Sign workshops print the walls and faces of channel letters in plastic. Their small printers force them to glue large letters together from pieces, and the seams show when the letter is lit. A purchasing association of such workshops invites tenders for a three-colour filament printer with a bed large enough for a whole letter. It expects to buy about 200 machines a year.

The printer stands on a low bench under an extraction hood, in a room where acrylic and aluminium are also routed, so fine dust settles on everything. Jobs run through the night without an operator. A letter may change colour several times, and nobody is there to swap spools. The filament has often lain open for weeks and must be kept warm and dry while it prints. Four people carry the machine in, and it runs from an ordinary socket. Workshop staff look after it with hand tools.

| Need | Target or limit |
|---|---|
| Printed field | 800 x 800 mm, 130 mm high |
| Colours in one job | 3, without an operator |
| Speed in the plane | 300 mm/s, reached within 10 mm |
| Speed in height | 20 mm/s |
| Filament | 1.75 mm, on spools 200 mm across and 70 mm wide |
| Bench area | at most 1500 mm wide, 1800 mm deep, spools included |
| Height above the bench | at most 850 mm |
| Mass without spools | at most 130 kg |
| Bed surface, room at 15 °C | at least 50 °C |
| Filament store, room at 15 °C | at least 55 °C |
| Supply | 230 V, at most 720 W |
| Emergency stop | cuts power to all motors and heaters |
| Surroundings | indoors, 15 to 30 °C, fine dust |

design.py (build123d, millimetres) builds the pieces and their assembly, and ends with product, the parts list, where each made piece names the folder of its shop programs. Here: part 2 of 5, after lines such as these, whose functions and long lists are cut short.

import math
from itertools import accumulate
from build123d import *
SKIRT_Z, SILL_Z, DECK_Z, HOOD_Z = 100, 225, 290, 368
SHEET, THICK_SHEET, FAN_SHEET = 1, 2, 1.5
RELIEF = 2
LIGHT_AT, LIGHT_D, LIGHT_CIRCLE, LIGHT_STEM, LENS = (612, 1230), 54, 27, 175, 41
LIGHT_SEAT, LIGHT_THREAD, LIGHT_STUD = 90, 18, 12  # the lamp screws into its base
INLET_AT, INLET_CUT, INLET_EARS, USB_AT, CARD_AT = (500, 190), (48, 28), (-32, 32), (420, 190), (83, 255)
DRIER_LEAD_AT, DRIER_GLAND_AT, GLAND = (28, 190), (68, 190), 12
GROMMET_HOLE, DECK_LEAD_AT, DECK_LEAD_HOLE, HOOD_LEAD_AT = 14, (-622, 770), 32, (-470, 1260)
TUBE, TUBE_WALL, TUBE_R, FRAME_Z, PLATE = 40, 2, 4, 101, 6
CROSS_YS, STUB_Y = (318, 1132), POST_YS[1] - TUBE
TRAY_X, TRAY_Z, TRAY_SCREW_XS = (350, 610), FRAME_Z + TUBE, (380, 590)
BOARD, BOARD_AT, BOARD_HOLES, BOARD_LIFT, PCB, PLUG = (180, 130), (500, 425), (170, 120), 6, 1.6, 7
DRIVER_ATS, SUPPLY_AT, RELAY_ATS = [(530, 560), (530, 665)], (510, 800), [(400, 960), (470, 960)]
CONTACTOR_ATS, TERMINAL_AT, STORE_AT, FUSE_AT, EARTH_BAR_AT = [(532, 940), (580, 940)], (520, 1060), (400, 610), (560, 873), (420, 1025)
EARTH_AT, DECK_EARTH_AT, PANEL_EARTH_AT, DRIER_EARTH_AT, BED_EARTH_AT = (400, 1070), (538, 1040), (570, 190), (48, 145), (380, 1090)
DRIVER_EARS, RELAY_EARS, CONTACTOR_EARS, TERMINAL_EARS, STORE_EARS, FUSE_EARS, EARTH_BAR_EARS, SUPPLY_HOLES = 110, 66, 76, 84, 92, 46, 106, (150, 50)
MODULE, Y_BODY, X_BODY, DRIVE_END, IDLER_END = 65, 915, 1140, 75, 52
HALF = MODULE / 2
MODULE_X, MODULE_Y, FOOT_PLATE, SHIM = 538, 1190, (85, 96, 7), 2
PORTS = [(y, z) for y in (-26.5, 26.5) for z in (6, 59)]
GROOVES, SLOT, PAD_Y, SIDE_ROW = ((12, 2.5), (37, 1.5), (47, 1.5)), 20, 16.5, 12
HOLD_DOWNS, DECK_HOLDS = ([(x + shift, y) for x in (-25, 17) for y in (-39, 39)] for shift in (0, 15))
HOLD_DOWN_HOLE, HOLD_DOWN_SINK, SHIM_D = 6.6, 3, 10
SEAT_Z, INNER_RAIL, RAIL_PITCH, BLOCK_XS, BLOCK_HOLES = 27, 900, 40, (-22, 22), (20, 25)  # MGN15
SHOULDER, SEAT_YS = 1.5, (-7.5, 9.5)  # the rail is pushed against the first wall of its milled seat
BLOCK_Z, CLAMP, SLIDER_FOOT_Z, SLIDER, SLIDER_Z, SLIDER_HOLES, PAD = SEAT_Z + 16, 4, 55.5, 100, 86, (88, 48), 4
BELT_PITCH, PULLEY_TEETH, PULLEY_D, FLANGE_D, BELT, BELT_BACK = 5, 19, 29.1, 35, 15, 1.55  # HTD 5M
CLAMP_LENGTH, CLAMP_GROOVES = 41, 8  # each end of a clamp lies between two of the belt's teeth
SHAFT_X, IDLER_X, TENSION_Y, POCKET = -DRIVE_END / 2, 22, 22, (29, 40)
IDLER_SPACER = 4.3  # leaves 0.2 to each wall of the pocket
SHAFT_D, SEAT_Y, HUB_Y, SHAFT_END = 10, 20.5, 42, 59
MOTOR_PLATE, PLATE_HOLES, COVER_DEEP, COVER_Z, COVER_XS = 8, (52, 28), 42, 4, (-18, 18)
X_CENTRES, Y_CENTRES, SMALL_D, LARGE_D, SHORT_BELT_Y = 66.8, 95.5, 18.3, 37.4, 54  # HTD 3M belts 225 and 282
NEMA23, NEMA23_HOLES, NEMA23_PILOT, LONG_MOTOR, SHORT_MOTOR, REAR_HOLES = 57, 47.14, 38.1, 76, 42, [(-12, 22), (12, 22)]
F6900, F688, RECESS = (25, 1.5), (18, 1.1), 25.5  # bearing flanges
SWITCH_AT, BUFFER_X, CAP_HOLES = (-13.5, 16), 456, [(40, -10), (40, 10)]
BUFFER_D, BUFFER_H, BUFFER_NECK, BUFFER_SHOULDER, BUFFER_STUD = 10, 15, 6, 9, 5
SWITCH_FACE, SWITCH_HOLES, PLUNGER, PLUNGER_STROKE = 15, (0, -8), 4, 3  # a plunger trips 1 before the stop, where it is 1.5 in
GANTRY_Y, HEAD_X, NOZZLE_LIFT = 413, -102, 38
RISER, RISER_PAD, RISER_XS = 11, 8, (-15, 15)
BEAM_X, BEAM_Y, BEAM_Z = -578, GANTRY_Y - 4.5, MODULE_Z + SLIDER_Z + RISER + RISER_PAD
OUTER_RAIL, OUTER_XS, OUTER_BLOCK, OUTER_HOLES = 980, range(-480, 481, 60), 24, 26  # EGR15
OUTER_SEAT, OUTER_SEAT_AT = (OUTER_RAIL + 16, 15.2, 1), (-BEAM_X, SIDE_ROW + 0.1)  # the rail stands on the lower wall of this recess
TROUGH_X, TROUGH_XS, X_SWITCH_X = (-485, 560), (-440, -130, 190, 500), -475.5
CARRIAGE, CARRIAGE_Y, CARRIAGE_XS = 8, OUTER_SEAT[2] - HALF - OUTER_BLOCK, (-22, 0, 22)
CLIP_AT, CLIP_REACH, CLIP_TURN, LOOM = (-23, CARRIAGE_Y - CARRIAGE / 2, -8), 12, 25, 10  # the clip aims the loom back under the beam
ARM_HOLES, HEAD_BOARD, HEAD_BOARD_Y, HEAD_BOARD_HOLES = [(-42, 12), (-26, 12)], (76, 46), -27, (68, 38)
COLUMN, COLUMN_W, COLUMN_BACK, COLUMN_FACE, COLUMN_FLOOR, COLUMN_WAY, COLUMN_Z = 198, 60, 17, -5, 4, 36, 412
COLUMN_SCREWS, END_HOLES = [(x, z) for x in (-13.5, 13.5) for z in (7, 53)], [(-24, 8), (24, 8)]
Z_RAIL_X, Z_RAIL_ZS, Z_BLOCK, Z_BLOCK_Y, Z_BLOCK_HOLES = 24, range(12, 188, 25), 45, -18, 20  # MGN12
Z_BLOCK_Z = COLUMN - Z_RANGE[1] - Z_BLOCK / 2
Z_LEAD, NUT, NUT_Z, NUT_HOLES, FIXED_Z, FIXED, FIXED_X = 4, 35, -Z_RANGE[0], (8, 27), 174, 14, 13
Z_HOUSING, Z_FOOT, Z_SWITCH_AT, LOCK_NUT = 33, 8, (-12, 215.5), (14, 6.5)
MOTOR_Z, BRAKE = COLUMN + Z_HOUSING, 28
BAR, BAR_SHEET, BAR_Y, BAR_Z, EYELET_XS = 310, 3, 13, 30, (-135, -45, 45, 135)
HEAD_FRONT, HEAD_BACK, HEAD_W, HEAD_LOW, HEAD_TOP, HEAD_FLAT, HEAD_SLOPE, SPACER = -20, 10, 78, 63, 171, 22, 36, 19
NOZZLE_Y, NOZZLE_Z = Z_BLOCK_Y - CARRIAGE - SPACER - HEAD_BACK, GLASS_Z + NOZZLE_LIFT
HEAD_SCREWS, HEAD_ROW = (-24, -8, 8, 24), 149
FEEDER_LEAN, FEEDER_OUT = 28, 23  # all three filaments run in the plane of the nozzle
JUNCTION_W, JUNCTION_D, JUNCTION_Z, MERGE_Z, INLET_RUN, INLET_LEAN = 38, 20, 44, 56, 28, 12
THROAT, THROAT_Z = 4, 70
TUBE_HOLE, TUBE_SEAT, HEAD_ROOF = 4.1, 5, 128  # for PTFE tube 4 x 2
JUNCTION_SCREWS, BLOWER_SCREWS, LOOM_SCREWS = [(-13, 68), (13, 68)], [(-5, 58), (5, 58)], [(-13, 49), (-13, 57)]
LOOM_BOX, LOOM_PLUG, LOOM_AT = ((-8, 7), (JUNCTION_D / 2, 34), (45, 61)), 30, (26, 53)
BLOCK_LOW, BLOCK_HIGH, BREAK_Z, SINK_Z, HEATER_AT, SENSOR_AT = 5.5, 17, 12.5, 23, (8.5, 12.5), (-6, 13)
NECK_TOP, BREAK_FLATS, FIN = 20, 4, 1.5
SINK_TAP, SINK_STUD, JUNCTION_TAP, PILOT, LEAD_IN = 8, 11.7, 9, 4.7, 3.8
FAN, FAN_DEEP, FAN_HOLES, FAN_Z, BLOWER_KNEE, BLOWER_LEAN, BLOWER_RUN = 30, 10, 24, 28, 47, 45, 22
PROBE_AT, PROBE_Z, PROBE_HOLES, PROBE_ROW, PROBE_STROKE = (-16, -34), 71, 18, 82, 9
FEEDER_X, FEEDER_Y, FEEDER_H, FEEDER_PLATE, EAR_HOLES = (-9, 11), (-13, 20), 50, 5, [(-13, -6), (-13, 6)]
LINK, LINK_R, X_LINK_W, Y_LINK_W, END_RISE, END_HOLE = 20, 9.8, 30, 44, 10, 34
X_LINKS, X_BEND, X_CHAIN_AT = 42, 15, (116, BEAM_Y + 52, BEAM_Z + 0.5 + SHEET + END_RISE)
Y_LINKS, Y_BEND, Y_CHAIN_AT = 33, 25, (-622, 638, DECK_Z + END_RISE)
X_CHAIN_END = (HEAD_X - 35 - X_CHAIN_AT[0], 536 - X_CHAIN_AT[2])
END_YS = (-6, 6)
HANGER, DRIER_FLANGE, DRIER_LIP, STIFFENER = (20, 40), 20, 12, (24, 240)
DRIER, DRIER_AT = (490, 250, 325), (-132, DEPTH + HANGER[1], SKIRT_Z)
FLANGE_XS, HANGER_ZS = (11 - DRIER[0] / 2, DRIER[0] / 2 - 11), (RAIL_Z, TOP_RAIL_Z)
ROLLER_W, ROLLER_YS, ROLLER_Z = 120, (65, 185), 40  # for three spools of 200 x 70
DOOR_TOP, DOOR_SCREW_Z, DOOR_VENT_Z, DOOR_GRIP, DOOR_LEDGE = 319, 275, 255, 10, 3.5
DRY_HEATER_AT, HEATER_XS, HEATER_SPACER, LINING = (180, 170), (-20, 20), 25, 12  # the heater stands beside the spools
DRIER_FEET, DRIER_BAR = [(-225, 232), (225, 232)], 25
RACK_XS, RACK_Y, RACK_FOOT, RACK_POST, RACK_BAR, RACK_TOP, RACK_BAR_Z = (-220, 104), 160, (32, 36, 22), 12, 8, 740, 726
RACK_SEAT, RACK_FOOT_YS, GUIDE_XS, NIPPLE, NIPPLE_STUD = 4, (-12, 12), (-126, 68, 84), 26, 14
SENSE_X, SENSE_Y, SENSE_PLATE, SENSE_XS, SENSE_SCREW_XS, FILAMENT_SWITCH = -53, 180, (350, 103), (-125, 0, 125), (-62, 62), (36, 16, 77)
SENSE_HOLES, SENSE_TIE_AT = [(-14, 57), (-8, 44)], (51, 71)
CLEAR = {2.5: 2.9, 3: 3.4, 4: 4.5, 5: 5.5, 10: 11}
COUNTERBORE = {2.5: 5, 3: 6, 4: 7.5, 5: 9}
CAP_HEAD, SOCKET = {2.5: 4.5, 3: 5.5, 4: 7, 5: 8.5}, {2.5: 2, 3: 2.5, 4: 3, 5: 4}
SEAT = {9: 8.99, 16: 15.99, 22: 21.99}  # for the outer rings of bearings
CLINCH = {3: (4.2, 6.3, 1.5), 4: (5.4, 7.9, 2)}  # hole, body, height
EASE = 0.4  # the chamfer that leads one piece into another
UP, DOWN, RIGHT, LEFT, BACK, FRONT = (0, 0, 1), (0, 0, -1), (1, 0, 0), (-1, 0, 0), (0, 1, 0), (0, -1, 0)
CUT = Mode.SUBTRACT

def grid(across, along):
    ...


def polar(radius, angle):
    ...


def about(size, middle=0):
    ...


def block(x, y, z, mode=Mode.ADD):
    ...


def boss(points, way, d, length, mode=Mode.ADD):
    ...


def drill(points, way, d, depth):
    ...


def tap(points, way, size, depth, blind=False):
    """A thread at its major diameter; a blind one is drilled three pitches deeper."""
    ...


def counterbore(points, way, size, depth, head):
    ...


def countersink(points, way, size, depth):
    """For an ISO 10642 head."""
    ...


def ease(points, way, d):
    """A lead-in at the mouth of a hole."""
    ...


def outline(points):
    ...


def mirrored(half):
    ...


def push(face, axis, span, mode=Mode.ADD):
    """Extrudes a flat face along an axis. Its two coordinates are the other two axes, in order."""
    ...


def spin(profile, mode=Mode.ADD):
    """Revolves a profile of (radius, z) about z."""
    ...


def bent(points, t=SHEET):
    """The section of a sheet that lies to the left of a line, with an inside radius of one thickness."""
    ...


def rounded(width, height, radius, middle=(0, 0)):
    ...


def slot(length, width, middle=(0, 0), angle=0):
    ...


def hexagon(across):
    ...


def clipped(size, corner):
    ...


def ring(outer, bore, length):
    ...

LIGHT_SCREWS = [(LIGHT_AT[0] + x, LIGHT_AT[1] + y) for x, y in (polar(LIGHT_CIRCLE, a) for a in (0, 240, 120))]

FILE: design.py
def make_light_base():
    with BuildPart() as part:
        spin([(5, 0), (35, 0), (35, 6), (33, 8), (14, 8), (14, LIGHT_SEAT - 2), (11, LIGHT_SEAT), (5, LIGHT_SEAT)])
        push(rounded(34, 30, 4, (2, 0)), "z", (8, 63))
        for x in (-9, 9):
            for y in (-15, 15):
                block(about(0.8, x), about(2, y), (36, 63), CUT)  # the seams of its folding joint
        drill([(0, 0, 0)], UP, 10, 63)
        drill([(0, 0, 0)], UP, GROMMET_HOLE + 4, 2)
        drill([(0, 0, LIGHT_SEAT)], DOWN, LIGHT_THREAD, LIGHT_STUD + 2)
        counterbore([(x - LIGHT_AT[0], y - LIGHT_AT[1], 8) for x, y in LIGHT_SCREWS], DOWN, 4, 8, 3)
    return part.part


def make_light_body():
    """Is screwed into its base once that is fast on the deck."""
    with BuildPart() as part:
        r, stud, low = LIGHT_D / 2, LIGHT_THREAD / 2, LIGHT_SEAT - LIGHT_STUD
        spin([(5, low), (stud - 1, low), (stud, low + 1), (stud, LIGHT_SEAT), (11, LIGHT_SEAT), (11, 108), (r - 3, 114), (r, 118), (r, LIGHT_STEM), (5, LIGHT_STEM)])
    return part.part


def make_light_cap():
    with BuildPart() as part:
        spin([(0, 0), (LIGHT_D / 2, 0), (LIGHT_D / 2, 3), (LIGHT_D / 2 - 3, 6), (0, 7)])
    return part.part


def make_mains_inlet():
    with BuildPart() as part:
        push(rounded(INLET_CUT[0] - 0.6, INLET_CUT[1] - 0.6, 1), "z", (-45, 0))
        push(rounded(INLET_CUT[0] + 26, INLET_CUT[1] + 4, 4), "z", (0, 2.5))
        drill([(x, 0, 0) for x in INLET_EARS], UP, CLEAR[3], 2.5)
        push(rounded(16, 22, 3, (-12, 0)), "z", (-14, 2.5), CUT)
        block((8, 20), about(18), (2.5, 6))
    return part.part


def eared_case(size, ears, along_x=True):
    """A boxed unit with a mounting ear at each end"""
    with BuildPart() as part:
        push(rounded(*size[:2], 2), "z", (0, size[2]))
        block(about(ears + 8 if along_x else 20), about(20 if along_x else ears + 8), (0, 3))
        drill([(s * ears / 2 * along_x, s * ears / 2 * (not along_x), 0) for s in (-1, 1)], UP, CLEAR[3], 3)
    return part.part


def make_power_supply():
    with BuildPart() as part:
        block(about(185), about(115), (0, 30))
        block((-92.5, -75), about(80), (14, 30), CUT)
        drill([(x, y, 0) for x, y in grid(*SUPPLY_HOLES)], UP, 4, 6)
    return part.part


def ears(middles, span, along_x=True):
    return [(x + s * span / 2 * along_x, y + s * span / 2 * (not along_x)) for x, y in middles for s in (-1, 1)]


UNIT_SCREWS = (ears(DRIVER_ATS, DRIVER_EARS) + ears(RELAY_ATS, RELAY_EARS, False) + ears(CONTACTOR_ATS, CONTACTOR_EARS, False)
               + ears([TERMINAL_AT], TERMINAL_EARS) + ears([STORE_AT], STORE_EARS, False) + ears([FUSE_AT], FUSE_EARS) + ears([EARTH_BAR_AT], EARTH_BAR_EARS))
BOARD_POSTS = [(BOARD_AT[0] + x, BOARD_AT[1] + y) for x, y in grid(*BOARD_HOLES) + [(0, -BOARD_HOLES[1] / 2), (0, BOARD_HOLES[1] / 2)]]
TRAY_SCREWS = [(x, y) for x in TRAY_SCREW_XS for y in CROSS_YS]
SUPPLY_SCREWS = [(SUPPLY_AT[0] + x, SUPPLY_AT[1] + y) for x, y in grid(*SUPPLY_HOLES)]


def make_tray():
    low, clear = TRAY_Z - THICK_SHEET, TUBE / 2 + 4
    with BuildPart() as part:
        push(bent([(TRAY_X[0], TRAY_Z + 14), (TRAY_X[0], low), (TRAY_X[1], low), (TRAY_X[1], TRAY_Z + 14)], THICK_SHEET), "y", (CROSS_YS[0] + clear, CROSS_YS[1] - clear))
        block((TRAY_X[0] + 8, TRAY_X[1] - 8), (CROSS_YS[0] - 15, CROSS_YS[1] + 15), (low, TRAY_Z))
        drill([(x, y, TRAY_Z) for x, y in TRAY_SCREWS], DOWN, CLEAR[5], THICK_SHEET)  # wide, for the welded frame
        drill([(x, y, TRAY_Z) for x, y in [*SUPPLY_SCREWS, EARTH_AT]], DOWN, CLEAR[4], THICK_SHEET)
        drill([(x, y, TRAY_Z) for x, y in UNIT_SCREWS + BOARD_POSTS], DOWN, CLINCH[3][0], THICK_SHEET)
    return part.part


def make_controller_board():
    with BuildPart() as part:
        block(about(BOARD[0]), about(BOARD[1]), (0, PCB))
        drill([(x - BOARD_AT[0], y - BOARD_AT[1], 0) for x, y in BOARD_POSTS], UP, 3.2, PCB)
    return part.part


def make_head_board():
    with BuildPart() as part:
        block(about(HEAD_BOARD[0]), about(HEAD_BOARD[1]), (0, PCB))
        drill([(x, y, 0) for x, y in grid(*HEAD_BOARD_HOLES)], UP, 3.2, PCB)
    return part.part


# ================================================================ Drier and rack

RACK_FOOT_SCREWS = [(x, RACK_Y + y) for x in RACK_XS for y in RACK_FOOT_YS]
SENSE_FOOT_SCREWS = [(SENSE_X + x, SENSE_Y + 28) for x in SENSE_SCREW_XS]
SENSE_LEAD_AT = (SENSE_X + SENSE_PLATE[0] / 2 + 16, SENSE_Y + 4)
FILAMENT_LINE = SHEET + FILAMENT_SWITCH[1] / 2
FILAMENT_HOLES = [(SENSE_X + x, SENSE_Y + FILAMENT_LINE) for x in SENSE_XS]
HEATER_SCREWS = [(DRY_HEATER_AT[0] + x, 0, DRY_HEATER_AT[1]) for x in HEATER_XS]
LEAD_HOLE, GLAND_HOLE, EARTH_HOLE = ((x - DRIER_AT[0], 0, z - SKIRT_Z) for x, z in (DRIER_LEAD_AT, DRIER_GLAND_AT, DRIER_EARTH_AT))
OPENING, ROOF_Z = DRIER[0] / 2 - DRIER_FLANGE - 1, DRIER[2] - SHEET - LINING


def make_drier_shell():
    """Its floor ends in a ledge, in which the door stands."""
    w, d, h = DRIER
    lip = w - 2 * DRIER_FLANGE - 6
    with BuildPart() as part:
        push(bent([(d, h), (0, h), (0, 0), (d + DOOR_LEDGE, 0), (d + DOOR_LEDGE, DRIER_LIP)]), "x", about(w))
        block(about(lip + 2 * RELIEF), (d - 4, d), (h - SHEET, h), CUT)
        push(bent([(d, h - DRIER_LIP), (d, h), (d - 10, h)]), "x", about(lip))
        drill([(x, 0, z - SKIRT_Z) for x in FLANGE_XS for z in HANGER_ZS], BACK, CLEAR[5], SHEET)
        drill([EARTH_HOLE, *HEATER_SCREWS], BACK, CLEAR[4], SHEET)
        drill([LEAD_HOLE], BACK, DECK_LEAD_HOLE, SHEET)
        drill([GLAND_HOLE], BACK, GLAND + 0.2, SHEET)
        drill([(x, y, 0) for x, y in DRIER_FEET], UP, CLEAR[10] + 1, SHEET)
        drill([(x, y, h) for x, y in RACK_FOOT_SCREWS], DOWN, CLEAR[4], SHEET)
        drill([(x, y, h) for x, y in SENSE_FOOT_SCREWS], DOWN, CLINCH[4][0], SHEET)
        drill([(x, y, h) for x, y in FILAMENT_HOLES], DOWN, 5, SHEET)
        drill([(*SENSE_LEAD_AT, h)], DOWN, GROMMET_HOLE, SHEET)
    return part.part


def drier_end(side):
    """A pan whose flanges lie inside the shell. The drier hangs by the front one; the rear one takes the door's screws, and the rollers go in under it."""
    (w, d, h), row = DRIER, FLANGE_XS[side > 0]
    pan = lambda a, b, flange: [(side * x, v) for x, v in [(w / 2 - flange, a), (w / 2, a), (w / 2, b), (w / 2 - flange, b)][::side]]
    with BuildPart() as part:
        push(bent(pan(SHEET, h - SHEET, DRIER_LIP)), "y", (SHEET + 3, d - 3))
        push(bent([(side * x, y) for x, y in [(w / 2 - DRIER_FLANGE, SHEET), (w / 2, SHEET), (w / 2, d - 3)][::side]]), "z", (SHEET + 3, h - SHEET - 3))
        push(bent(pan(SHEET, d, DRIER_FLANGE)), "z", (ROLLER_Z + 16, h - SHEET - 3))
        drill([(row, SHEET, z - SKIRT_Z) for z in HANGER_ZS], BACK, CLEAR[5], SHEET)
        drill([(row, d, HANGER_ZS[1] - SKIRT_Z)], FRONT, 9, SHEET)  # for a long driver to the upper hanger screw
        drill([(row, d, DOOR_SCREW_Z)], FRONT, CLINCH[4][0], SHEET)
        drill([(side * w / 2, y, ROLLER_Z) for y in ROLLER_YS], (-side, 0, 0), CLEAR[4], SHEET)
    return part.part


def make_drier_left_end():
    return drier_end(-1)


def make_drier_right_end():
    return drier_end(1)


def make_rack_stiffener():
    """Lies under the drier's top, from fold to fold, and carries a post."""
    with BuildPart() as part:
        push(rounded(*STIFFENER, 3, (0, DRIER[1] / 2)), "z", (-PLATE, 0))
        drill([(0, RACK_Y + y, 0) for y in RACK_FOOT_YS], DOWN, CLEAR[5], PLATE)
    return part.part


def make_drier_door():
    """Stays in the shell's ledge when its screws are undone, and is lifted out by its folded top."""
    with BuildPart() as part:
        push(bent([(SHEET, SHEET), (SHEET, DOOR_TOP), (DOOR_GRIP, DOOR_TOP)]), "x", about(DRIER[0]))
        drill([(x, 0, DOOR_SCREW_Z) for x in FLANGE_XS], BACK, CLEAR[4], SHEET)
        for x in range(-45, 46, 15):
            push(slot(30, 3, (x, DOOR_VENT_Z), 90), "y", (0, SHEET), CUT)  # lets the damp air out
    return part.part


# Lined with foam, the drier loses 2 W a kelvin, so its 100 W bring it close to 70 deg C

def make_floor_lining():
    half, (x, y), back = DRIER[0] / 2 - DRIER_LIP - 1, DRIER_FEET[1], DRIER[1] - 1
    with BuildPart() as part:
        push(outline(mirrored([(half, 2), (half, y - 10), (x - 10, y - 10), (x - 10, back)])), "z", (SHEET, SHEET + LINING))
    return part.part


def make_wall_lining():
    with BuildPart() as part:
        block(about(2 * OPENING), (SHEET, SHEET + LINING), (SHEET + LINING + 1, ROOF_Z - 1))
        for holes, d in (([LEAD_HOLE], DECK_LEAD_HOLE + 4), ([GLAND_HOLE, EARTH_HOLE], 20), (HEATER_SCREWS, LINING)):
            drill(holes, BACK, d, SHEET + LINING)
    return part.part


def roof_lining(xs, holes, d):
    with BuildPart() as part:
        block(xs, (2, DRIER[1] - 3), (ROOF_Z, ROOF_Z + LINING))
        drill([(x, y, ROOF_Z) for x, y in holes], UP, d, LINING)
    return part.part


def make_left_roof_lining():
    gap = STIFFENER[0] / 2 + 1
    return roof_lining((RACK_XS[0] + gap, RACK_XS[1] - gap), FILAMENT_HOLES + SENSE_FOOT_SCREWS, LINING)


def make_right_roof_lining():
    return roof_lining((RACK_XS[1] + STIFFENER[0] / 2 + 1, OPENING), [SENSE_LEAD_AT], GROMMET_HOLE + 4)


def make_end_lining():
    with BuildPart() as part:
        block(about(LINING), (SHEET + LINING + 1, DRIER[1] - 10), (ROLLER_Z + 16, ROOF_Z - 1))
    return part.part


def make_door_lining():
    with BuildPart() as part:
        block(about(2 * OPENING - 4), (-LINING, 0), (SHEET + LINING + 2, ROOF_Z - DRIER_LIP - 2))
        push(rounded(104, 36, 5, (0, DOOR_VENT_Z)), "y", (-LINING, 0), CUT)
    return part.part


def make_drier_foot_bar():
    """Lies under the drier's rear edge, from end to end."""
    with BuildPart() as part:
        block(about(DRIER[0]), about(DRIER_BAR, DRIER_FEET[0][1]), (-PLATE, 0))
        drill([(x, y, 0) for x, y in DRIER_FEET], DOWN, CLEAR[10], PLATE)
    return part.part


def make_drier_foot():
    with BuildPart() as part:
        spin([(0, 0), (19, 0), (20, 1), (20, 6), (9, 14), (9, 20), (5, 22), (5, 102), (0, 102)])
    return part.part


def make_thumb_screw():
    """Its ferrule is flared in the door, and its spring draws it back when it is undone; both are left out"""
    with BuildPart() as part:
        spin([(0, -8), (2, -8), (2, 0), (4, 0), (4, 5), (8, 5), (8, 9), (0, 9)])
    return part.part


ROLLER = DRIER[0] - 2 * SHEET


def make_roller_axle():
    with BuildPart() as part:
        boss([(0, 0, 0)], UP, 8, ROLLER)
        drill([(0, 0, 0), (0, 0, ROLLER - 10)], UP, 4, 10)
    return part.part


def make_drier_heater():
    """Draws the air in at its back, and blows it along +y."""
    with BuildPart() as part:
        block(about(60), (0, 50), about(60))
        drill([(0, 0, 0)], BACK, 30, 6)
        drill([(0, 50, 0)], FRONT, 52, 6)
        drill([(x, 0, 0) for x in HEATER_XS], BACK, 4, 12)
    return part.part


def make_rack_foot():
    with BuildPart() as part:
        push(rounded(*RACK_FOOT[:2], 3), "z", (0, RACK_FOOT[2]))
        drill([(0, 0, RACK_FOOT[2])], DOWN, RACK_POST + 0.1, RACK_FOOT[2] - RACK_SEAT)
        ease([(0, 0, RACK_FOOT[2])], DOWN, RACK_POST + 0.1)
        tap([(0, y, 0) for y in RACK_FOOT_YS], UP, 4, 8, blind=True)
        tap([(0, -RACK_FOOT[1] / 2, 16)], BACK, 4, RACK_FOOT[1] / 2)
    return part.part


POST_Z = DRIER_AT[2] + DRIER[2] + RACK_SEAT


def make_rack_post():
    with BuildPart() as part:
        boss([(0, 0, 0)], UP, RACK_POST, RACK_TOP - POST_Z)
        drill([(-RACK_POST / 2, 0, RACK_BAR_Z - POST_Z)], RIGHT, RACK_BAR + 0.1, RACK_POST)
        tap([(0, 0, RACK_TOP - POST_Z)], DOWN, 4, RACK_TOP - RACK_BAR_Z)
    return part.part


def make_rack_bar():
    with BuildPart() as part:
        length = RACK_XS[1] - RACK_XS[0] + 24
        boss([(0, 0, -length / 2)], UP, RACK_BAR, length)
        chamfer(part.edges().filter_by(GeomType.CIRCLE), EASE)
    return part.part


def make_guide_block():
    """A small pulley block that hangs on the rack's bar by its eye."""
    with BuildPart() as part:
        boss([(-1.5, 0, -2)], RIGHT, RACK_BAR + 10, 3)
        drill([(-1.5, 0, -2)], RIGHT, RACK_BAR + 4, 3)
        boss([(0, 0, -9.5)], DOWN, 6, 8)
        push(slot(34, 20, (0, -33), 90), "x", about(11))
        block(about(7), about(22), (-52, -21), CUT)
        boss([(-3.5, 0, -38)], RIGHT, 4, 7)
    return part.part


def make_switch_plate():
    with BuildPart() as part:
        push(bent([(0, SENSE_PLATE[1]), (0, 0), (40, 0)]), "x", about(SENSE_PLATE[0]))
        fillet(part.edges().filter_by(Axis.Y).group_by(Axis.Z)[-1], 3)
        drill([(x - SENSE_X, y - SENSE_Y, 0) for x, y in SENSE_FOOT_SCREWS], UP, CLEAR[4], SHEET)
        drill([(x, FILAMENT_LINE, 0) for x in SENSE_XS], UP, 5, SHEET)
        drill([(x + u, 0, z) for x in SENSE_XS for u, z in SENSE_HOLES], BACK, CLEAR[3], SHEET)
        drill([(SENSE_TIE_AT[0], 0, SENSE_TIE_AT[1])], BACK, CLINCH[3][0], SHEET)  # for the screw of a cable tie
        for x in SENSE_XS:
            push(rounded(23, 17, 1, (x, 19)), "y", (0, SHEET), CUT)
    return part.part


def make_filament_switch():
    """In the switch plate's coordinates; its socket passes through the plate."""
    w, d, h = FILAMENT_SWITCH
    with BuildPart() as part:
        block(about(w), (SHEET, SHEET + d), (3, 3 + h))
        block(about(22), (-10, SHEET), about(16, 19))
        drill([(0, FILAMENT_LINE, 3 + h)], DOWN, 2.2, h)
        drill([(0, FILAMENT_LINE, 3 + h)], DOWN, 6, NIPPLE_STUD + 1)
        drill([(u, SHEET, z) for u, z in SENSE_HOLES], BACK, 3, 8)
    return part.part


def make_guide_nipple():
    """Takes a push fitting, which grips the guide tube."""
    with BuildPart() as part:
        spin([(1.5, -NIPPLE_STUD), (2.4, -NIPPLE_STUD), (3, 0.6 - NIPPLE_STUD), (3, -2), (2.3, -2), (2.3, 0), (5.5, 0), (6, 0.5), (6, NIPPLE - 0.5), (5.5, NIPPLE), (2.1, NIPPLE), (2.1, 14), (1.5, 13.6)])
        tap([(0, 0, NIPPLE)], DOWN, 6, 6, blind=True)
    return part.part


# ================================================================ Belt modules

RAIL_HOLES = range(-11 * RAIL_PITCH, 11 * RAIL_PITCH + 1, RAIL_PITCH)
RAIL_SCREWS = RAIL_HOLES[::2]
BLOCK_SCREWS = [(x + u, v) for x in BLOCK_XS for u, v in grid(*BLOCK_HOLES)]
FOOT_XS = [MODULE_Y - y for y in CROSS_YS]
PLATE_SCREWS = [(SHAFT_X + x, HALF + z) for x, z in grid(*PLATE_HOLES)]
HOUSING_CHAIN_SCREWS = [(Y_CHAIN_AT[0] - BEAM_X + x, 0) for x in END_YS]
BODY_OUTLINE = mirrored([(HALF - 1, 0), (HALF, 1), *[p for z, w in GROOVES for p in ((HALF, z - w / 2), (HALF - 0.8, z - w / 2), (HALF - 0.8, z + w / 2), (HALF, z + w / 2))],
                         (HALF, MODULE - 1), (HALF - 1, MODULE), (SLOT / 2, MODULE), (SLOT / 2, MODULE - 3), (22.5, MODULE - 3), (22.5, 55), (HALF - 2.8, 54),
                         (HALF - 2.8, SEAT_Z - 3), (11.5, SEAT_Z - 3), (10.5, SEAT_Z + SHOULDER)])
BELT_CHANNEL = mirrored([(11, 3), (12, 7), (21, 7), (21, 16), (HALF - 2.8, 16), (HALF - 2.8, SEAT_Z - 6)])
SLIDER_OUTLINE = mirrored([(BELT / 2 + 0.5, HALF + PULLEY_D / 2 + BELT_BACK), (BELT / 2 + 0.5, BLOCK_Z + CLAMP), (16, BLOCK_Z + CLAMP), (16, SLIDER_FOOT_Z), (8, SLIDER_FOOT_Z),
                           (8, MODULE + 2), (HALF, MODULE + 2), (HALF, SLIDER_Z - 1), (HALF - 1, SLIDER_Z)])
SLIDER_VOID = mirrored([(17, 75), (17, 79)])


# A long rail's holes may stray by 0.1 in 100, more than its screws allow. So each rail, clamped against the wall of its seat, is the jig for the holes under it:
# they are drilled through a slip bush in its counterbores, and the rail stays with that body

def module_body(length, rail_middle, pads, station):
    """The extruded body with its milled rail seat, belt channel and four screw ports. With the slider at the station, notches in the lips let a key through to the belt's clamps."""
    push(outline(BODY_OUTLINE), "x", (0, length))
    push(outline(BELT_CHANNEL), "x", (0, length), CUT)
    block((0, length), SEAT_YS, (SEAT_Z, SEAT_Z + SHOULDER), CUT)
    drill([(station + x, y, MODULE) for x, y in BLOCK_SCREWS], DOWN, COUNTERBORE[3], 3)
    drill([(0, y, z) for y, z in PORTS], RIGHT, 3.3, length)
    tap([(x, y, z) for x in (0, length - 12) for y, z in PORTS], RIGHT, 4, 12)
    tap([(rail_middle + x, 0, SEAT_Z) for x in RAIL_SCREWS], DOWN, 3, 6)
    tap([(x, y, 0) for x in pads for y in (-PAD_Y, PAD_Y)], UP, 5, 7)


def make_y_body():
    with BuildPart() as part:
        module_body(Y_BODY, Y_BODY / 2, FOOT_XS, MODULE_Y - GANTRY_Y)
    return part.part


def make_beam_body():
    with BuildPart() as part:
        module_body(X_BODY, -BEAM_X, [s * MODULE_X + x - BEAM_X for s in (-1, 1) for x in RISER_XS], HEAD_X - BEAM_X)
        push(rounded(*OUTER_SEAT[:2], 7, OUTER_SEAT_AT), "y", (-HALF, OUTER_SEAT[2] - HALF), CUT)
        tap([(x - BEAM_X, -HALF, SIDE_ROW) for x in OUTER_XS], BACK, 4, 11.5)
        tap([(x - BEAM_X, HALF, SIDE_ROW) for x in TROUGH_XS], FRONT, 4, 11.5)
        tap([(s * BUFFER_X - BEAM_X, 0, SEAT_Z) for s in (-1, 1)], DOWN, 4, 6)
        tap([(X_SWITCH_X - BEAM_X + x, SWITCH_AT[1], MODULE) for x in SWITCH_HOLES], DOWN, 3, 3)
    return part.part


def make_slider():
    with BuildPart() as part:
        push(outline(SLIDER_OUTLINE), "x", about(SLIDER))
        push(outline(SLIDER_VOID), "x", about(SLIDER), CUT)
        drill([(x, y, SLIDER_Z) for x, y in BLOCK_SCREWS], DOWN, COUNTERBORE[3], SLIDER_Z - MODULE)
        drill([(x, y, SLIDER_FOOT_Z) for x, y in BLOCK_SCREWS], DOWN, CLEAR[3], SLIDER_FOOT_Z - BLOCK_Z - CLAMP)
        tap([(x, y, SLIDER_Z) for x, y in grid(*SLIDER_HOLES)], DOWN, 4, 10, blind=True)
    return part.part


def make_belt_clamp():
    """Lies between block and slider; its grooves take the belt's teeth."""
    with BuildPart() as part:
        push(rounded(CLAMP_LENGTH, 32, 2), "z", (0, CLAMP))
        drill([(x, y, CLAMP) for x, y in grid(*BLOCK_HOLES)], DOWN, CLEAR[3], CLAMP)
        for k in range(CLAMP_GROOVES):
            push(slot(BELT + 3.2, 3.2, ((k - (CLAMP_GROOVES - 1) / 2) * BELT_PITCH, 0), 90), "z", (CLAMP - 2.1, CLAMP), CUT)
    return part.part

def make_drive_housing():
    with BuildPart() as part:
        push(rounded(MODULE, MODULE, 1.5, (0, HALF)), "x", (-DRIVE_END, 0))
        push(rounded(*POCKET, 7.5, (0, HALF)), "x", (SHAFT_X - 19.5, 0), CUT)
        drill([(SHAFT_X, -HALF, HALF)], BACK, SEAT[22], MODULE)  # for two F6900 bearings
        for s in (-1, 1):
            drill([(SHAFT_X, s * HALF, HALF)], (0, -s, 0), RECESS, HALF - SEAT_Y - 6 + F6900[1])
            ease([(SHAFT_X, s * HALF, HALF)], (0, -s, 0), RECESS)
        counterbore([(-DRIVE_END, y, z) for y, z in PORTS], RIGHT, 4, DRIVE_END, DRIVE_END - 47)
        tap([(x, -HALF, z) for x, z in PLATE_SCREWS], BACK, 4, 10, blind=True)
        tap([(x, y, 0) for x, y in HOUSING_CHAIN_SCREWS], UP, 4, 7, blind=True)
        tap([(SWITCH_AT[0] + x, SWITCH_AT[1], MODULE) for x in SWITCH_HOLES], DOWN, 3, 7, blind=True)
    return part.part


def make_idler_housing():
    with BuildPart() as part:
        push(rounded(MODULE, MODULE, 1.5, (0, HALF)), "x", (0, IDLER_END))
        push(rounded(*POCKET, 7.5, (0, HALF)), "x", (0, IDLER_X + 22), CUT)
        push(rounded(58, 8.3, 3.2, (0, HALF)), "x", (0, IDLER_X + 8), CUT)  # the axle slides here as the belt is tensioned
        counterbore([(IDLER_END, y, z) for y, z in PORTS], LEFT, 4, IDLER_END, 5)
        counterbore([(IDLER_END, s * TENSION_Y, HALF) for s in (-1, 1)], LEFT, 4, IDLER_END - IDLER_X, 5)
        tap([(x, y, 0) for x, y in CAP_HOLES], UP, 3, 7, blind=True)
    return part.part


def drive_shaft(tail):
    """About z, which is the module's y. It has a collar behind one bearing and a flat on +x for each set screw."""
    r, collar = SHAFT_D / 2, SEAT_Y + 6
    end = [(r, collar + 2), (r, SHAFT_END - 0.5), (r - 0.5, SHAFT_END), (0, SHAFT_END)] if tail else [(0, collar + 2)]
    with BuildPart() as part:
        spin([(0, -SHAFT_END), (r - 0.5, -SHAFT_END), (r, 0.5 - SHAFT_END), (r, collar), (r + 1.5, collar), (r + 1.5, collar + 2), *end])
        for z in (0, 9 - SHORT_BELT_Y):
            block((r - 0.5, r), about(SHAFT_D), about(8, z), CUT)
    return part.part


def make_drive_shaft():
    return drive_shaft(False)


def make_through_shaft():
    return drive_shaft(True)


def make_shaft_spacer():
    return ring(13, SHAFT_D + 0.1, HUB_Y - SEAT_Y - 6)


def make_bearing_plug():
    with BuildPart() as part:
        r = RECESS / 2 + 0.03
        spin([(0, 0), (r - 0.5, 0), (r, 0.9), (r, 3), (0, 3)])
    return part.part


def make_cross_shaft():
    """As thick as the drive shafts, so that its couplings slide back and free it."""
    with BuildPart() as part:
        reach = MODULE_X - SHAFT_END - 2
        boss([(-reach, 0, 0)], RIGHT, SHAFT_D, 2 * reach)
    return part.part


def make_idler_wheel():
    with BuildPart() as part:
        half = [(6.8, 5), (SEAT[16] / 2, 5), (SEAT[16] / 2, 9.7), (SEAT[16] / 2 + 0.3, 10), (FLANGE_D / 2, 10), (FLANGE_D / 2, 8.5), (PULLEY_D / 2, 8.5)]
        spin(half + [(r, -z) for r, z in reversed(half)])
    return part.part


def make_idler_axle():
    with BuildPart() as part:
        spin([(0, -26), (3.6, -26), (4, -25.6), (4, 25.6), (3.6, 26), (0, 26)])
        tap([(4, 0, s * TENSION_Y) for s in (-1, 1)], LEFT, 4, 8)
    return part.part


def make_idler_spacer():
    return ring(10.4, 8.1, IDLER_SPACER)


def cover_top(centres):
    return round(HALF + centres + 42)


def motor_plate(centres):
    """Carries the motor over the drive housing; its slots tension the short belt"""
    face, middle = -HALF - MOTOR_PLATE, HALF + centres
    with BuildPart() as part:
        block(about(DRIVE_END - 2 * SHEET, SHAFT_X), (face, -HALF), (COVER_Z + SHEET + 0.5, cover_top(centres) - SHEET))
        drill([(SHAFT_X, face, middle)], BACK, NEMA23_PILOT + 0.3, MOTOR_PLATE)
        drill([(SHAFT_X, face, HALF)], BACK, 20, MOTOR_PLATE)
        for hole in PLATE_SCREWS:
            push(slot(CLEAR[4] + 4, CLEAR[4], hole, 90), "y", (face, -HALF), CUT)
        tap([(SHAFT_X + x, -HALF, middle + z) for x, z in grid(NEMA23_HOLES, NEMA23_HOLES)], FRONT, 4, MOTOR_PLATE)
        tap([(SHAFT_X + x, face + MOTOR_PLATE / 2, cover_top(centres) - SHEET) for x in COVER_XS], DOWN, 3, 7, blind=True)
        tap([(SHEET - DRIVE_END, face + MOTOR_PLATE / 2, HALF)], RIGHT, 3, 7, blind=True)
    return part.part


def make_x_motor_plate():
    return motor_plate(X_CENTRES)


def make_y_motor_plate():
    return motor_plate(Y_CENTRES)


def belt_cover(centres):
    front, top, row = -HALF - COVER_DEEP, cover_top(centres), -HALF - MOTOR_PLATE / 2
    with BuildPart() as part:
        push(bent([(-DRIVE_END, -HALF), (-DRIVE_END, front), (0, front), (0, -HALF)]), "z", (COVER_Z + 2.5, top - 2.5))
        push(bent([(-HALF, top), (front, top), (front, COVER_Z), (-HALF, COVER_Z)]), "x", (2.5 - DRIVE_END, -2.5))
        drill([(SHAFT_X + x, row, top) for x in COVER_XS], DOWN, CLEAR[3], SHEET)
        drill([(-DRIVE_END, row, HALF)], RIGHT, CLEAR[3], SHEET)
    return part.part


def make_x_belt_cover():
    return belt_cover(X_CENTRES)


def make_y_belt_cover():
    return belt_cover(Y_CENTRES)


def make_foot_plate():
    """Stands on shims, which bring the four welded pads into one plane; its wide holes let the module be aligned. Small screws hold the deck down beside the shims."""
    with BuildPart() as part:
        push(rounded(*FOOT_PLATE[:2], 2), "z", (-FOOT_PLATE[2], 0))
        drill([(x, y, 0) for x, y in HOLD_DOWNS], DOWN, HOLD_DOWN_HOLE, FOOT_PLATE[2])
        drill([(x, y, 0) for x, y in HOLD_DOWNS], DOWN, 11, HOLD_DOWN_SINK)
        tap([(x, y, 0) for x, y in DECK_HOLDS], DOWN, 4, FOOT_PLATE[2])
        countersink([(0, y, -FOOT_PLATE[2]) for y in (-PAD_Y, PAD_Y)], UP, 5, FOOT_PLATE[2])
    return part.part


def make_buffer_pin():
    """Stands behind the rail's end, under the belt. Its neck carries the buffer, which meets the block above its groove."""
    r, neck = BUFFER_D / 2, BUFFER_NECK / 2
    with BuildPart() as part:
        spin([(0, -BUFFER_STUD), (2, -BUFFER_STUD), (2, 0), (r, 0), (r, BUFFER_SHOULDER), (neck, BUFFER_SHOULDER), (neck, BUFFER_H), (0, BUFFER_H)])
        push(hexagon(SOCKET[4]), "z", (BUFFER_H - 3, BUFFER_H), CUT)
    return part.part


def make_rail_buffer():
    return ring(BUFFER_D, BUFFER_NECK, BUFFER_H - BUFFER_SHOULDER)


# ================================================================ Gantry

RISER_SCREWS = [(x, BEAM_Y - GANTRY_Y + y) for x in RISER_XS for y in (-PAD_Y, PAD_Y)]


def make_riser_pad():
    with BuildPart() as part:
        push(rounded(MODULE, SLIDER, 2), "z", (0, RISER_PAD))
        drill([(y, x, 0) for x, y in grid(*SLIDER_HOLES)], UP, CLEAR[4], RISER_PAD)
    return part.part


def make_riser():
    with BuildPart() as part:
        push(rounded(MODULE + 2, SLIDER + 2, 2), "z", (0, RISER))
        drill([(y, x, RISER) for x, y in grid(*SLIDER_HOLES) if x < 0], DOWN, CLEAR[4], RISER)
        counterbore([(y, x, RISER) for x, y in grid(*SLIDER_HOLES) if x > 0], DOWN, 4, RISER, 5)
        countersink([(x, y, 0) for x, y in RISER_SCREWS], UP, 5, RISER)
    return part.part


def make_beam_cap():
    """Covers the X belt's tension screws. Its foot is screwed under the idler housing"""
    with BuildPart() as part:
        push(bent([(IDLER_END + SHEET, MODULE), (IDLER_END + SHEET, 0), (CAP_HOLES[0][0] - 6, 0)]), "y", about(MODULE))
        fillet(part.edges().filter_by(Axis.X).group_by(Axis.Z)[-1], 1.5)
        drill([(x, y, 0) for x, y in CAP_HOLES], DOWN, CLEAR[3], SHEET)
    return part.part


def make_chain_trough():
    with BuildPart() as part:
        push(bent([(HALF, 22), (HALF, 0.5), (HALF + X_LINK_W + 8, 0.5), (HALF + X_LINK_W + 8, 7.5)]), "x", TROUGH_X)
        drill([(x, HALF, SIDE_ROW) for x in TROUGH_XS], BACK, CLEAR[4], SHEET)
        drill([(X_CHAIN_AT[0] - END_HOLE, X_CHAIN_AT[1] - BEAM_Y + y, 0.5) for y in END_YS], UP, CLINCH[4][0], SHEET)
    return part.part


def make_cable_hood():
    """Screwed to the back of the X motor, over the plugs between the two chains. The origin is the middle of the motor's back."""
    top, low, deep = 30, -30, 46
    with BuildPart() as part:
        push(bent([(deep, low), (deep, top), (0, top), (0, top - 15)]), "x", (-28, 29.5))
        push(bent([(32, low + 12), (32, top), (20, top)]), "y", (2.5, deep - 2.5))
        drill([(x, 0, z) for x, z in REAR_HOLES], BACK, CLEAR[3], SHEET)
        drill([(x, deep, z) for x, z in REAR_HOLES], FRONT, 7, SHEET)
    return part.part


def link_cheeks(width, outer, reach):
    """The two cheeks about a pin at the origin, and their straight part out to reach."""
    h = width / 2
    for s in (-1, 1):
        span = (s * (h - 2), s * h) if outer else (s * (h - 4.2), s * (h - 2.2))
        block((0, reach), span, about(2 * LINK_R))
        boss([(0, min(span), 0)], BACK, 2 * LINK_R, 2)
    if outer:
        drill([(0, -h, 0)], BACK, 6.2, width)
    else:
        boss([(0, -h, 0), (0, h - 2.2, 0)], BACK, 6, 2.2)


def chain_link(width):
    h = width / 2
    with BuildPart() as part:
        link_cheeks(width, True, 12)
        drill([(LINK, -h, 0)], BACK, LINK, width)
        for s in (-1, 1):
            block((8, LINK), (s * (h - 4.2), s * (h - 2.2)), about(2 * LINK_R))
            block((8, 12), (s * (h - 2.2), s * (h - 2)), about(2 * LINK_R))
            block((3, LINK - 3), about(width - 8.8), (s * (LINK_R - 2), s * LINK_R))
            block((10, LINK - 3), about(width - 8), (s * (LINK_R - 2), s * LINK_R))
        boss([(LINK, 2.2 - h, 0), (LINK, h - 4.2, 0)], BACK, 2 * LINK_R, 2)
        for x, low in ((0, h - 4.4), (0, 2 - h), (LINK, h - 2.2), (LINK, 2 - h)):
            drill([(x, low, 0)], BACK, LINK, 0.2 if x else 2.4)
        boss([(LINK, -h, 0), (LINK, h - 2.2, 0)], BACK, 6, 2.2)
    return part.part


def chain_end(width, outer):
    way = 1 if outer else -1
    with BuildPart() as part:
        link_cheeks(width, outer, way * (END_HOLE + 8))
        block((way * 14, way * (END_HOLE + 8)), about(width), (-END_RISE, 2 - END_RISE))
        drill([(way * END_HOLE, y, -END_RISE) for y in END_YS], UP, CLEAR[4], 2)
    return part.part


def chain_angles(count, bend, end):
    """Each link's slope when the last pin lies at end: a lower run, a bend of even steps, and an upper run."""
    start, turn = count / 2, 180
    for _ in range(200):
        slopes = [min(max((k + 1 - start) * bend, 0), turn) for k in range(count)]
        x, z = chain_pins(slopes)[-1]
        start += (end[0] - x) / (4 * LINK)
        turn += math.degrees((z - end[1]) / (LINK * max(count - start - turn / bend, 4))) / 2
    return slopes


def chain_pins(slopes):
    return list(accumulate((polar(LINK, a) for a in slopes), lambda p, q: (p[0] + q[0], p[1] + q[1]), initial=(0, 0)))


# ================================================================ Carriage and Z column

COLUMN_LIFT = COLUMN_Z - BEAM_Z
HEAD_BOARD_POSTS = [(x, HEAD_BOARD_Y + y) for x, y in grid(*HEAD_BOARD_HOLES)]
SLIDE_SCREWS = [(s * Z_RAIL_X + x, Z_BLOCK_Z + z) for s in (-1, 1) for x, z in grid(Z_BLOCK_HOLES, Z_BLOCK_HOLES)]
THREAD_END = FIXED_Z + FIXED + 2 + LOCK_NUT[1]
SHELF_Z = X_CHAIN_AT[2] + X_CHAIN_END[1] - END_RISE - BEAM_Z


def make_carriage_top():
    top = SLIDER_Z + CARRIAGE
    with BuildPart() as part:
        block(about(SLIDER), (CARRIAGE_Y - CARRIAGE, HALF + 4), (SLIDER_Z, top))
        fillet(part.edges().filter_by(Axis.Z), 3)
        counterbore([(x, y, top) for x, y in grid(*SLIDER_HOLES)], DOWN, 4, CARRIAGE, 4.5)
        drill([(x, CARRIAGE_Y - CARRIAGE / 2, top) for x in CARRIAGE_XS], DOWN, CLEAR[4], CARRIAGE)
        tap([(x, y, top) for x, y in ARM_HOLES], DOWN, 4, CARRIAGE)
        tap([(x, y, top) for x, y in HEAD_BOARD_POSTS], DOWN, 3, CARRIAGE)
    return part.part


def make_carriage_front():
    front = CARRIAGE_Y - CARRIAGE
    with BuildPart() as part:
        block(about(COLUMN_W), (front, CARRIAGE_Y), (CLIP_AT[2], SLIDER_Z))
        counterbore([(x, front, SIDE_ROW + z) for x, z in grid(OUTER_HOLES, OUTER_HOLES)], BACK, 4, CARRIAGE, 4.5)
        tap([(x, front, COLUMN_LIFT + z) for x, z in COLUMN_SCREWS], BACK, 3, CARRIAGE)
        tap([(x, front + CARRIAGE / 2, SLIDER_Z) for x in CARRIAGE_XS], DOWN, 4, 10, blind=True)
        tap([CLIP_AT], UP, 4, 9, blind=True)
    return part.part


def make_loom_clip():
    """A P-clip, with its screw at the origin."""
    middle = [(-6, CLIP_REACH, -LOOM / 2 - 1)]
    with BuildPart() as part:
        block(about(12), (-4, CLIP_REACH), (-1, 0))
        boss(middle, RIGHT, LOOM + 2, 12)
        drill(middle, RIGHT, LOOM, 12)
        drill([(0, 0, 0)], DOWN, CLEAR[4], 1)
    return part.part


def make_chain_arm():
    low, chain_y, end_x = SLIDER_Z + CARRIAGE, X_CHAIN_AT[1] - BEAM_Y, X_CHAIN_AT[0] + X_CHAIN_END[0] - HEAD_X
    edge = chain_y + X_LINK_W / 2 + 2
    with BuildPart() as part:
        push(bent([(4, low), (HALF + 4, low), (HALF + 4, SHELF_Z - THICK_SHEET), (edge, SHELF_Z - THICK_SHEET)], THICK_SHEET), "x", (end_x - 44, -18))
        block((end_x - 13, 0), (HALF + 11, edge), (low, SHELF_Z), CUT)
        drill([(x, y, low) for x, y in ARM_HOLES], UP, CLEAR[4], THICK_SHEET)
        drill([(end_x - END_HOLE, chain_y + y, SHELF_Z) for y in END_YS], DOWN, CLINCH[4][0], THICK_SHEET)
    return part.part


def make_column():
    """The rails' lands and the floor for the screw's bearings are milled in one holding. The left rail lies against a shoulder, and the right one is set by the slide."""
    floor, edge = COLUMN_BACK - COLUMN_FLOOR, -COLUMN_W / 2
    with BuildPart() as part:
        block(about(COLUMN_W + 2 * SHOULDER), (COLUMN_FACE, COLUMN_BACK), (0, COLUMN))
        block((edge - SHOULDER, edge), (COLUMN_FACE - SHOULDER, COLUMN_FACE), (0, COLUMN))
        block(about(COLUMN_WAY), (COLUMN_FACE, floor), (0, COLUMN), CUT)
        tap([(s * Z_RAIL_X, COLUMN_FACE, z) for s in (-1, 1) for z in Z_RAIL_ZS], BACK, 3, 6, blind=True)
        tap([(x, y, 0) for x, y in END_HOLES], UP, 4, 10, blind=True)
        tap([(x, y, COLUMN) for x, y in END_HOLES], DOWN, 4, 10, blind=True)
        countersink([(x, floor, z) for x, z in COLUMN_SCREWS], BACK, 3, COLUMN_FLOOR)
        drill([(s * FIXED_X, floor, FIXED_Z + FIXED / 2) for s in (-1, 1)], BACK, CLEAR[4], COLUMN_FLOOR)
    return part.part


def make_column_foot():
    with BuildPart() as part:
        push(rounded(COLUMN_W, 30, 2, (0, COLUMN_BACK - 15)), "z", (-Z_FOOT, 0))
        drill([(0, 0, 0)], DOWN, 14, Z_FOOT)  # the screw's free end runs clear in it
        counterbore([(x, y, -Z_FOOT) for x, y in END_HOLES], UP, 4, Z_FOOT, 4.5)
    return part.part


def make_bearing_block():
    """Is clamped between the flanges of the screw's two fixed bearings."""
    with BuildPart() as part:
        block(about(35.6), (-6, COLUMN_BACK - COLUMN_FLOOR), (F688[1], FIXED - F688[1]))
        boss([(0, 0, F688[1])], UP, 20.4, FIXED - 2 * F688[1])
        fillet(part.edges().filter_by(Axis.Z).filter_by(lambda e: abs(e.center().Y + 6) < 0.01 and abs(e.center().X) < 10), 3.5)
        drill([(0, 0, 0)], UP, SEAT[16], FIXED)  # for two F688 bearings
        tap([(s * FIXED_X, COLUMN_BACK - COLUMN_FLOOR, FIXED / 2) for s in (-1, 1)], FRONT, 4, 10, blind=True)
    return part.part


def make_motor_housing():
    with BuildPart() as part:
        push(rounded(COLUMN_W, 36, 2, (0, COLUMN_BACK - 18)), "z", (0, Z_HOUSING - 8))
        push(rounded(COLUMN_W, COLUMN_W, 2), "z", (Z_HOUSING - 8, Z_HOUSING))
        drill([(0, 0, 0)], UP, 24, Z_HOUSING)
        drill([(0, 0, Z_HOUSING)], DOWN, NEMA23_PILOT + 0.1, 2)
        counterbore([(x, y, Z_HOUSING) for x, y in END_HOLES], DOWN, 4, Z_HOUSING, 6)
        tap([(x, y, Z_HOUSING) for x, y in grid(NEMA23_HOLES, NEMA23_HOLES)], DOWN, 4, 8)
        drill([(7, COLUMN_BACK - 36, z) for z in (5, 20)], BACK, 5, 16)  # for the key of the coupling's screws
        tap([(COLUMN_W / 2, Z_SWITCH_AT[0], Z_SWITCH_AT[1] - COLUMN - x) for x in SWITCH_HOLES], LEFT, 3, 7, blind=True)
    return part.part


def make_ball_screw():
    """12 x 4. It hangs from its fixed bearings, with that end as the supplier turns it; the groove is left out"""
    with BuildPart() as part:
        spin([(0, -4), (5, -4), (6, -3), (6, FIXED_Z - 3), (5, FIXED_Z - 2), (5, FIXED_Z), (4, FIXED_Z), (4, THREAD_END), (3, THREAD_END), (3, COLUMN + 10), (0, COLUMN + 10)])
    return part.part


def make_ball_nut():
    with BuildPart() as part:
        push(outline(mirrored([(10, Z_BLOCK_Y), (10, -8), (12, -8), (12, 12)])), "z", (0, NUT))
        drill([(0, 0, 0)], UP, 12.06, NUT)
        drill([(0, Z_BLOCK_Y, z) for z in NUT_HOLES], BACK, 4, 10)
    return part.part


def make_lock_nut():
    """Its set screw presses a soft pad on the thread."""
    with BuildPart() as part:
        push(clipped(LOCK_NUT[0], 2), "z", (0, LOCK_NUT[1]))
        drill([(0, 0, 0)], UP, 8, LOCK_NUT[1])
        push(Pos(0, LOCK_NUT[1] / 2) * hexagon(1.5), "x", (LOCK_NUT[0] / 2 - 1.5, LOCK_NUT[0] / 2), CUT)
    return part.part


def make_screw_spacer():
    return ring(10.4, 8.1, 2)


def make_z_brake():
    """Comes fitted to the back of the Z motor. Its disc on the rotor's tail is left out"""
    with BuildPart() as part:
        push(clipped(NEMA23, 15.5), "z", (0, BRAKE))
        drill([(0, 0, 0)], UP, 7, 14)
        drill([(x, y, BRAKE) for x, y in REAR_HOLES], DOWN, 3, 6)
    return part.part


def make_guide_bar():
    """Stands on the Z motor's brake, and leads the filament tubes."""
    h = BAR / 2
    with BuildPart() as part:
        wing = outline(mirrored([(24, 8), (24, BAR_Z - 9), (h - 50, BAR_Z - 7), (h - 6, BAR_Z - 12), (h, BAR_Z - 3), (h - 4, BAR_Z + 6), (h - 50, BAR_Z + 12)]))
        wing = wing.fillet_2d(11, [v for v in wing.vertices() if abs(v.X) == 24 and v.Y > 8])
        wing = wing.fillet_2d(5, [v for v in wing.vertices() if abs(v.X) > h - 10])
        push(wing, "y", (BAR_Y, BAR_Y + BAR_SHEET))
        push(bent([(BAR_Y, 8), (BAR_Y, 0), (BAR_Y + 17, 0)], BAR_SHEET), "x", about(48))
        drill([(x, y, 0) for x, y in REAR_HOLES], UP, CLEAR[3], BAR_SHEET)
        drill([(x, BAR_Y, BAR_Z) for x in EYELET_XS], BACK, 6.2, BAR_SHEET)
    return part.part


def make_eyelet():
    with BuildPart() as part:
        spin([(2.1, -5), (3.05 - EASE, -5), (3.05, EASE - 5), (3.05, 0), (4.5, 0), (4, 1.5), (2.1, 1.5)])
    return part.part


def make_slide_plate():
    front, head_row = Z_BLOCK_Y - CARRIAGE, NOZZLE_Z + HEAD_ROW - COLUMN_Z
    low, high = -34, Z_BLOCK_Z + Z_BLOCK / 2
    with BuildPart() as part:
        push(rounded(HEAD_W, high - low, 4, (0, (high + low) / 2)), "y", (front, Z_BLOCK_Y))
        counterbore([(x, front, z) for x, z in SLIDE_SCREWS], BACK, 3, CARRIAGE, 3)
        counterbore([(0, front, NUT_Z + z) for z in NUT_HOLES], BACK, 4, CARRIAGE, 4.5)
        tap([(x, front, head_row) for x in HEAD_SCREWS], BACK, 3, CARRIAGE)
    return part.part


# ================================================================ Head

SLOPE_WAY = polar(1, -FEEDER_LEAN)
FEEDER_BASE = (HEAD_FLAT + FEEDER_OUT * SLOPE_WAY[0], HEAD_TOP + FEEDER_OUT * SLOPE_WAY[1])
FEEDER_SEATS = [Pos(-FEEDER_BASE[0], 0, FEEDER_BASE[1]) * Rot(0, -FEEDER_LEAN, 0) * Rot(0, 0, 180),
                Pos(FEEDER_BASE[0], 0, FEEDER_BASE[1]) * Rot(0, FEEDER_LEAN, 0), Pos(0, 0, HEAD_TOP) * Rot(0, 0, 180)]
INLET_SEATS = [Pos(0, 0, MERGE_Z) * Rot(0, a, 0) * Pos(0, 0, INLET_RUN) for a in (-INLET_LEAN, INLET_LEAN, 0)]
FAN_Y = -JUNCTION_D / 2 - FAN_SHEET
BLOWER_SEAT = Pos(JUNCTION_W / 2, 0, BLOWER_KNEE) * Rot(0, 90 - BLOWER_LEAN, 0) * Pos(BLOWER_RUN, 0, FAN_SHEET)
FAN_SCREWS = [(-FAN_HOLES / 2, -FAN_HOLES / 2), (FAN_HOLES / 2, FAN_HOLES / 2)]


def spot(place, *point):
    return tuple((place * Pos(*point)).position)


def heading(place, way):
    return tuple((place * Pos(*way)).position - place.position)


def make_head_spacer():
    with BuildPart() as part:
        push(rounded(HEAD_W, 34, 3, (0, HEAD_ROW - 6)), "y", (0, SPACER))
        drill([(x, 0, HEAD_ROW) for x in HEAD_SCREWS], BACK, CLEAR[3], SPACER)
    return part.part


def make_head_plate():
    """Carries the three feeders on its facets; the tubes run down through its hollow back."""
    h, tip = HEAD_W / 2, (HEAD_FLAT + HEAD_SLOPE * SLOPE_WAY[0], HEAD_TOP + HEAD_SLOPE * SLOPE_WAY[1])
    with BuildPart() as part:
        face = outline(mirrored([(h, HEAD_LOW), (h, HEAD_ROW - 14), tip, (HEAD_FLAT, HEAD_TOP)]))
        push(face.fillet_2d(6, [v for v in face.vertices() if v.Y == HEAD_ROW - 14]), "y", (HEAD_FRONT, HEAD_BACK))
        push(rounded(HEAD_W - 6, 80, 6, (0, HEAD_ROOF - 40)), "y", (FAN_Y, HEAD_BACK), CUT)
        counterbore([(x, HEAD_FRONT, HEAD_ROW) for x in HEAD_SCREWS], BACK, 3, HEAD_BACK - HEAD_FRONT, 4)
        tap([(x, FAN_Y, z) for x, z in JUNCTION_SCREWS], FRONT, 3, 5.3, blind=True)
        tap([(PROBE_AT[0] + s * PROBE_HOLES / 2, HEAD_FRONT, PROBE_ROW) for s in (-1, 1)], BACK, 3, FAN_Y - HEAD_FRONT)
        for seat in FEEDER_SEATS:
            drill([spot(seat, 0, 0, 0)], heading(seat, DOWN), 4.2, HEAD_TOP - HEAD_ROOF)
            tap([spot(seat, x, y, 0) for x, y in EAR_HOLES], heading(seat, DOWN), 3, 7, blind=True)
    return part.part


def make_junction():
    """Three bores run from the seats of their tubes into a throat over the heat sink, which takes away the feather edges between them. The filament bends to no less than R100."""
    h, flat = JUNCTION_W / 2, INLET_RUN * math.tan(math.radians(INLET_LEAN / 2))
    top = MERGE_Z + INLET_RUN
    with BuildPart() as part:
        push(outline(mirrored([(h, JUNCTION_Z), (h, top - (h - flat) * math.tan(math.radians(INLET_LEAN))), (flat, top)])), "y", about(JUNCTION_D))
        for seat in INLET_SEATS:
            drill([spot(seat, 0, 0, 0)], heading(seat, DOWN), TUBE_HOLE, TUBE_SEAT)
            drill([spot(seat, 0, 0, 0)], heading(seat, DOWN), 2.4, INLET_RUN)
        tap([(0, 0, JUNCTION_Z)], UP, 6, JUNCTION_TAP, blind=True)
        drill([(0, 0, JUNCTION_Z)], UP, THROAT, THROAT_Z - JUNCTION_Z)
        counterbore([(x, JUNCTION_D / 2, z) for x, z in JUNCTION_SCREWS], FRONT, 3, JUNCTION_D, 1)
        tap([(x, JUNCTION_D / 2, z) for x, z in LOOM_SCREWS], FRONT, 3, 7, blind=True)
        tap([(h, y, z) for y, z in BLOWER_SCREWS], LEFT, 3, 7, blind=True)
    return part.part


def make_loom_socket():
    """The leads of heater, thermistor, fans and probe each plug into its underside."""
    x, y, z = LOOM_BOX
    with BuildPart() as part:
        block(x, y, z)
        block((1 - JUNCTION_W / 2, x[0]), (y[0], y[0] + 3), z)
        drill([(u, y[0], v) for u, v in LOOM_SCREWS], BACK, CLEAR[3], 3)
    return part.part


def make_loom_plug():
    """Keyed, with a locking ring and a clamp for the loom."""
    with BuildPart() as part:
        spin([(0, 0), (7.25, 0), (7.25, 10), (6.5, 10), (6.5, LOOM_PLUG), (0, LOOM_PLUG)])
    return part.part


SINK_GROOVES = [SINK_Z + FIN + 2 * FIN * k for k in range(6)]


def make_heat_sink():
    """Its stud runs on as a pilot to the floor of the junction's hole, so that the filament's tip crosses no gap."""
    top = JUNCTION_Z + SINK_STUD
    with BuildPart() as part:
        fins = [p for z in SINK_GROOVES for p in ((9.5, z), (4.5, z), (4.5, z + FIN), (9.5, z + FIN))]
        stud = [(2.3, JUNCTION_Z), (2.3, JUNCTION_Z + 1.5), (3, JUNCTION_Z + 1.5), (3, JUNCTION_Z + JUNCTION_TAP - 1.6), (PILOT / 2, JUNCTION_Z + JUNCTION_TAP - 1), (PILOT / 2, top)]
        spin([(1.1, SINK_Z), (9.5, SINK_Z), *fins, (9.5, JUNCTION_Z), *stud, (LEAD_IN / 2, top), (1.1, top + 1.1 - LEAD_IN / 2)])
        tap([(0, 0, SINK_Z)], UP, 6, SINK_TAP, blind=True)
    return part.part
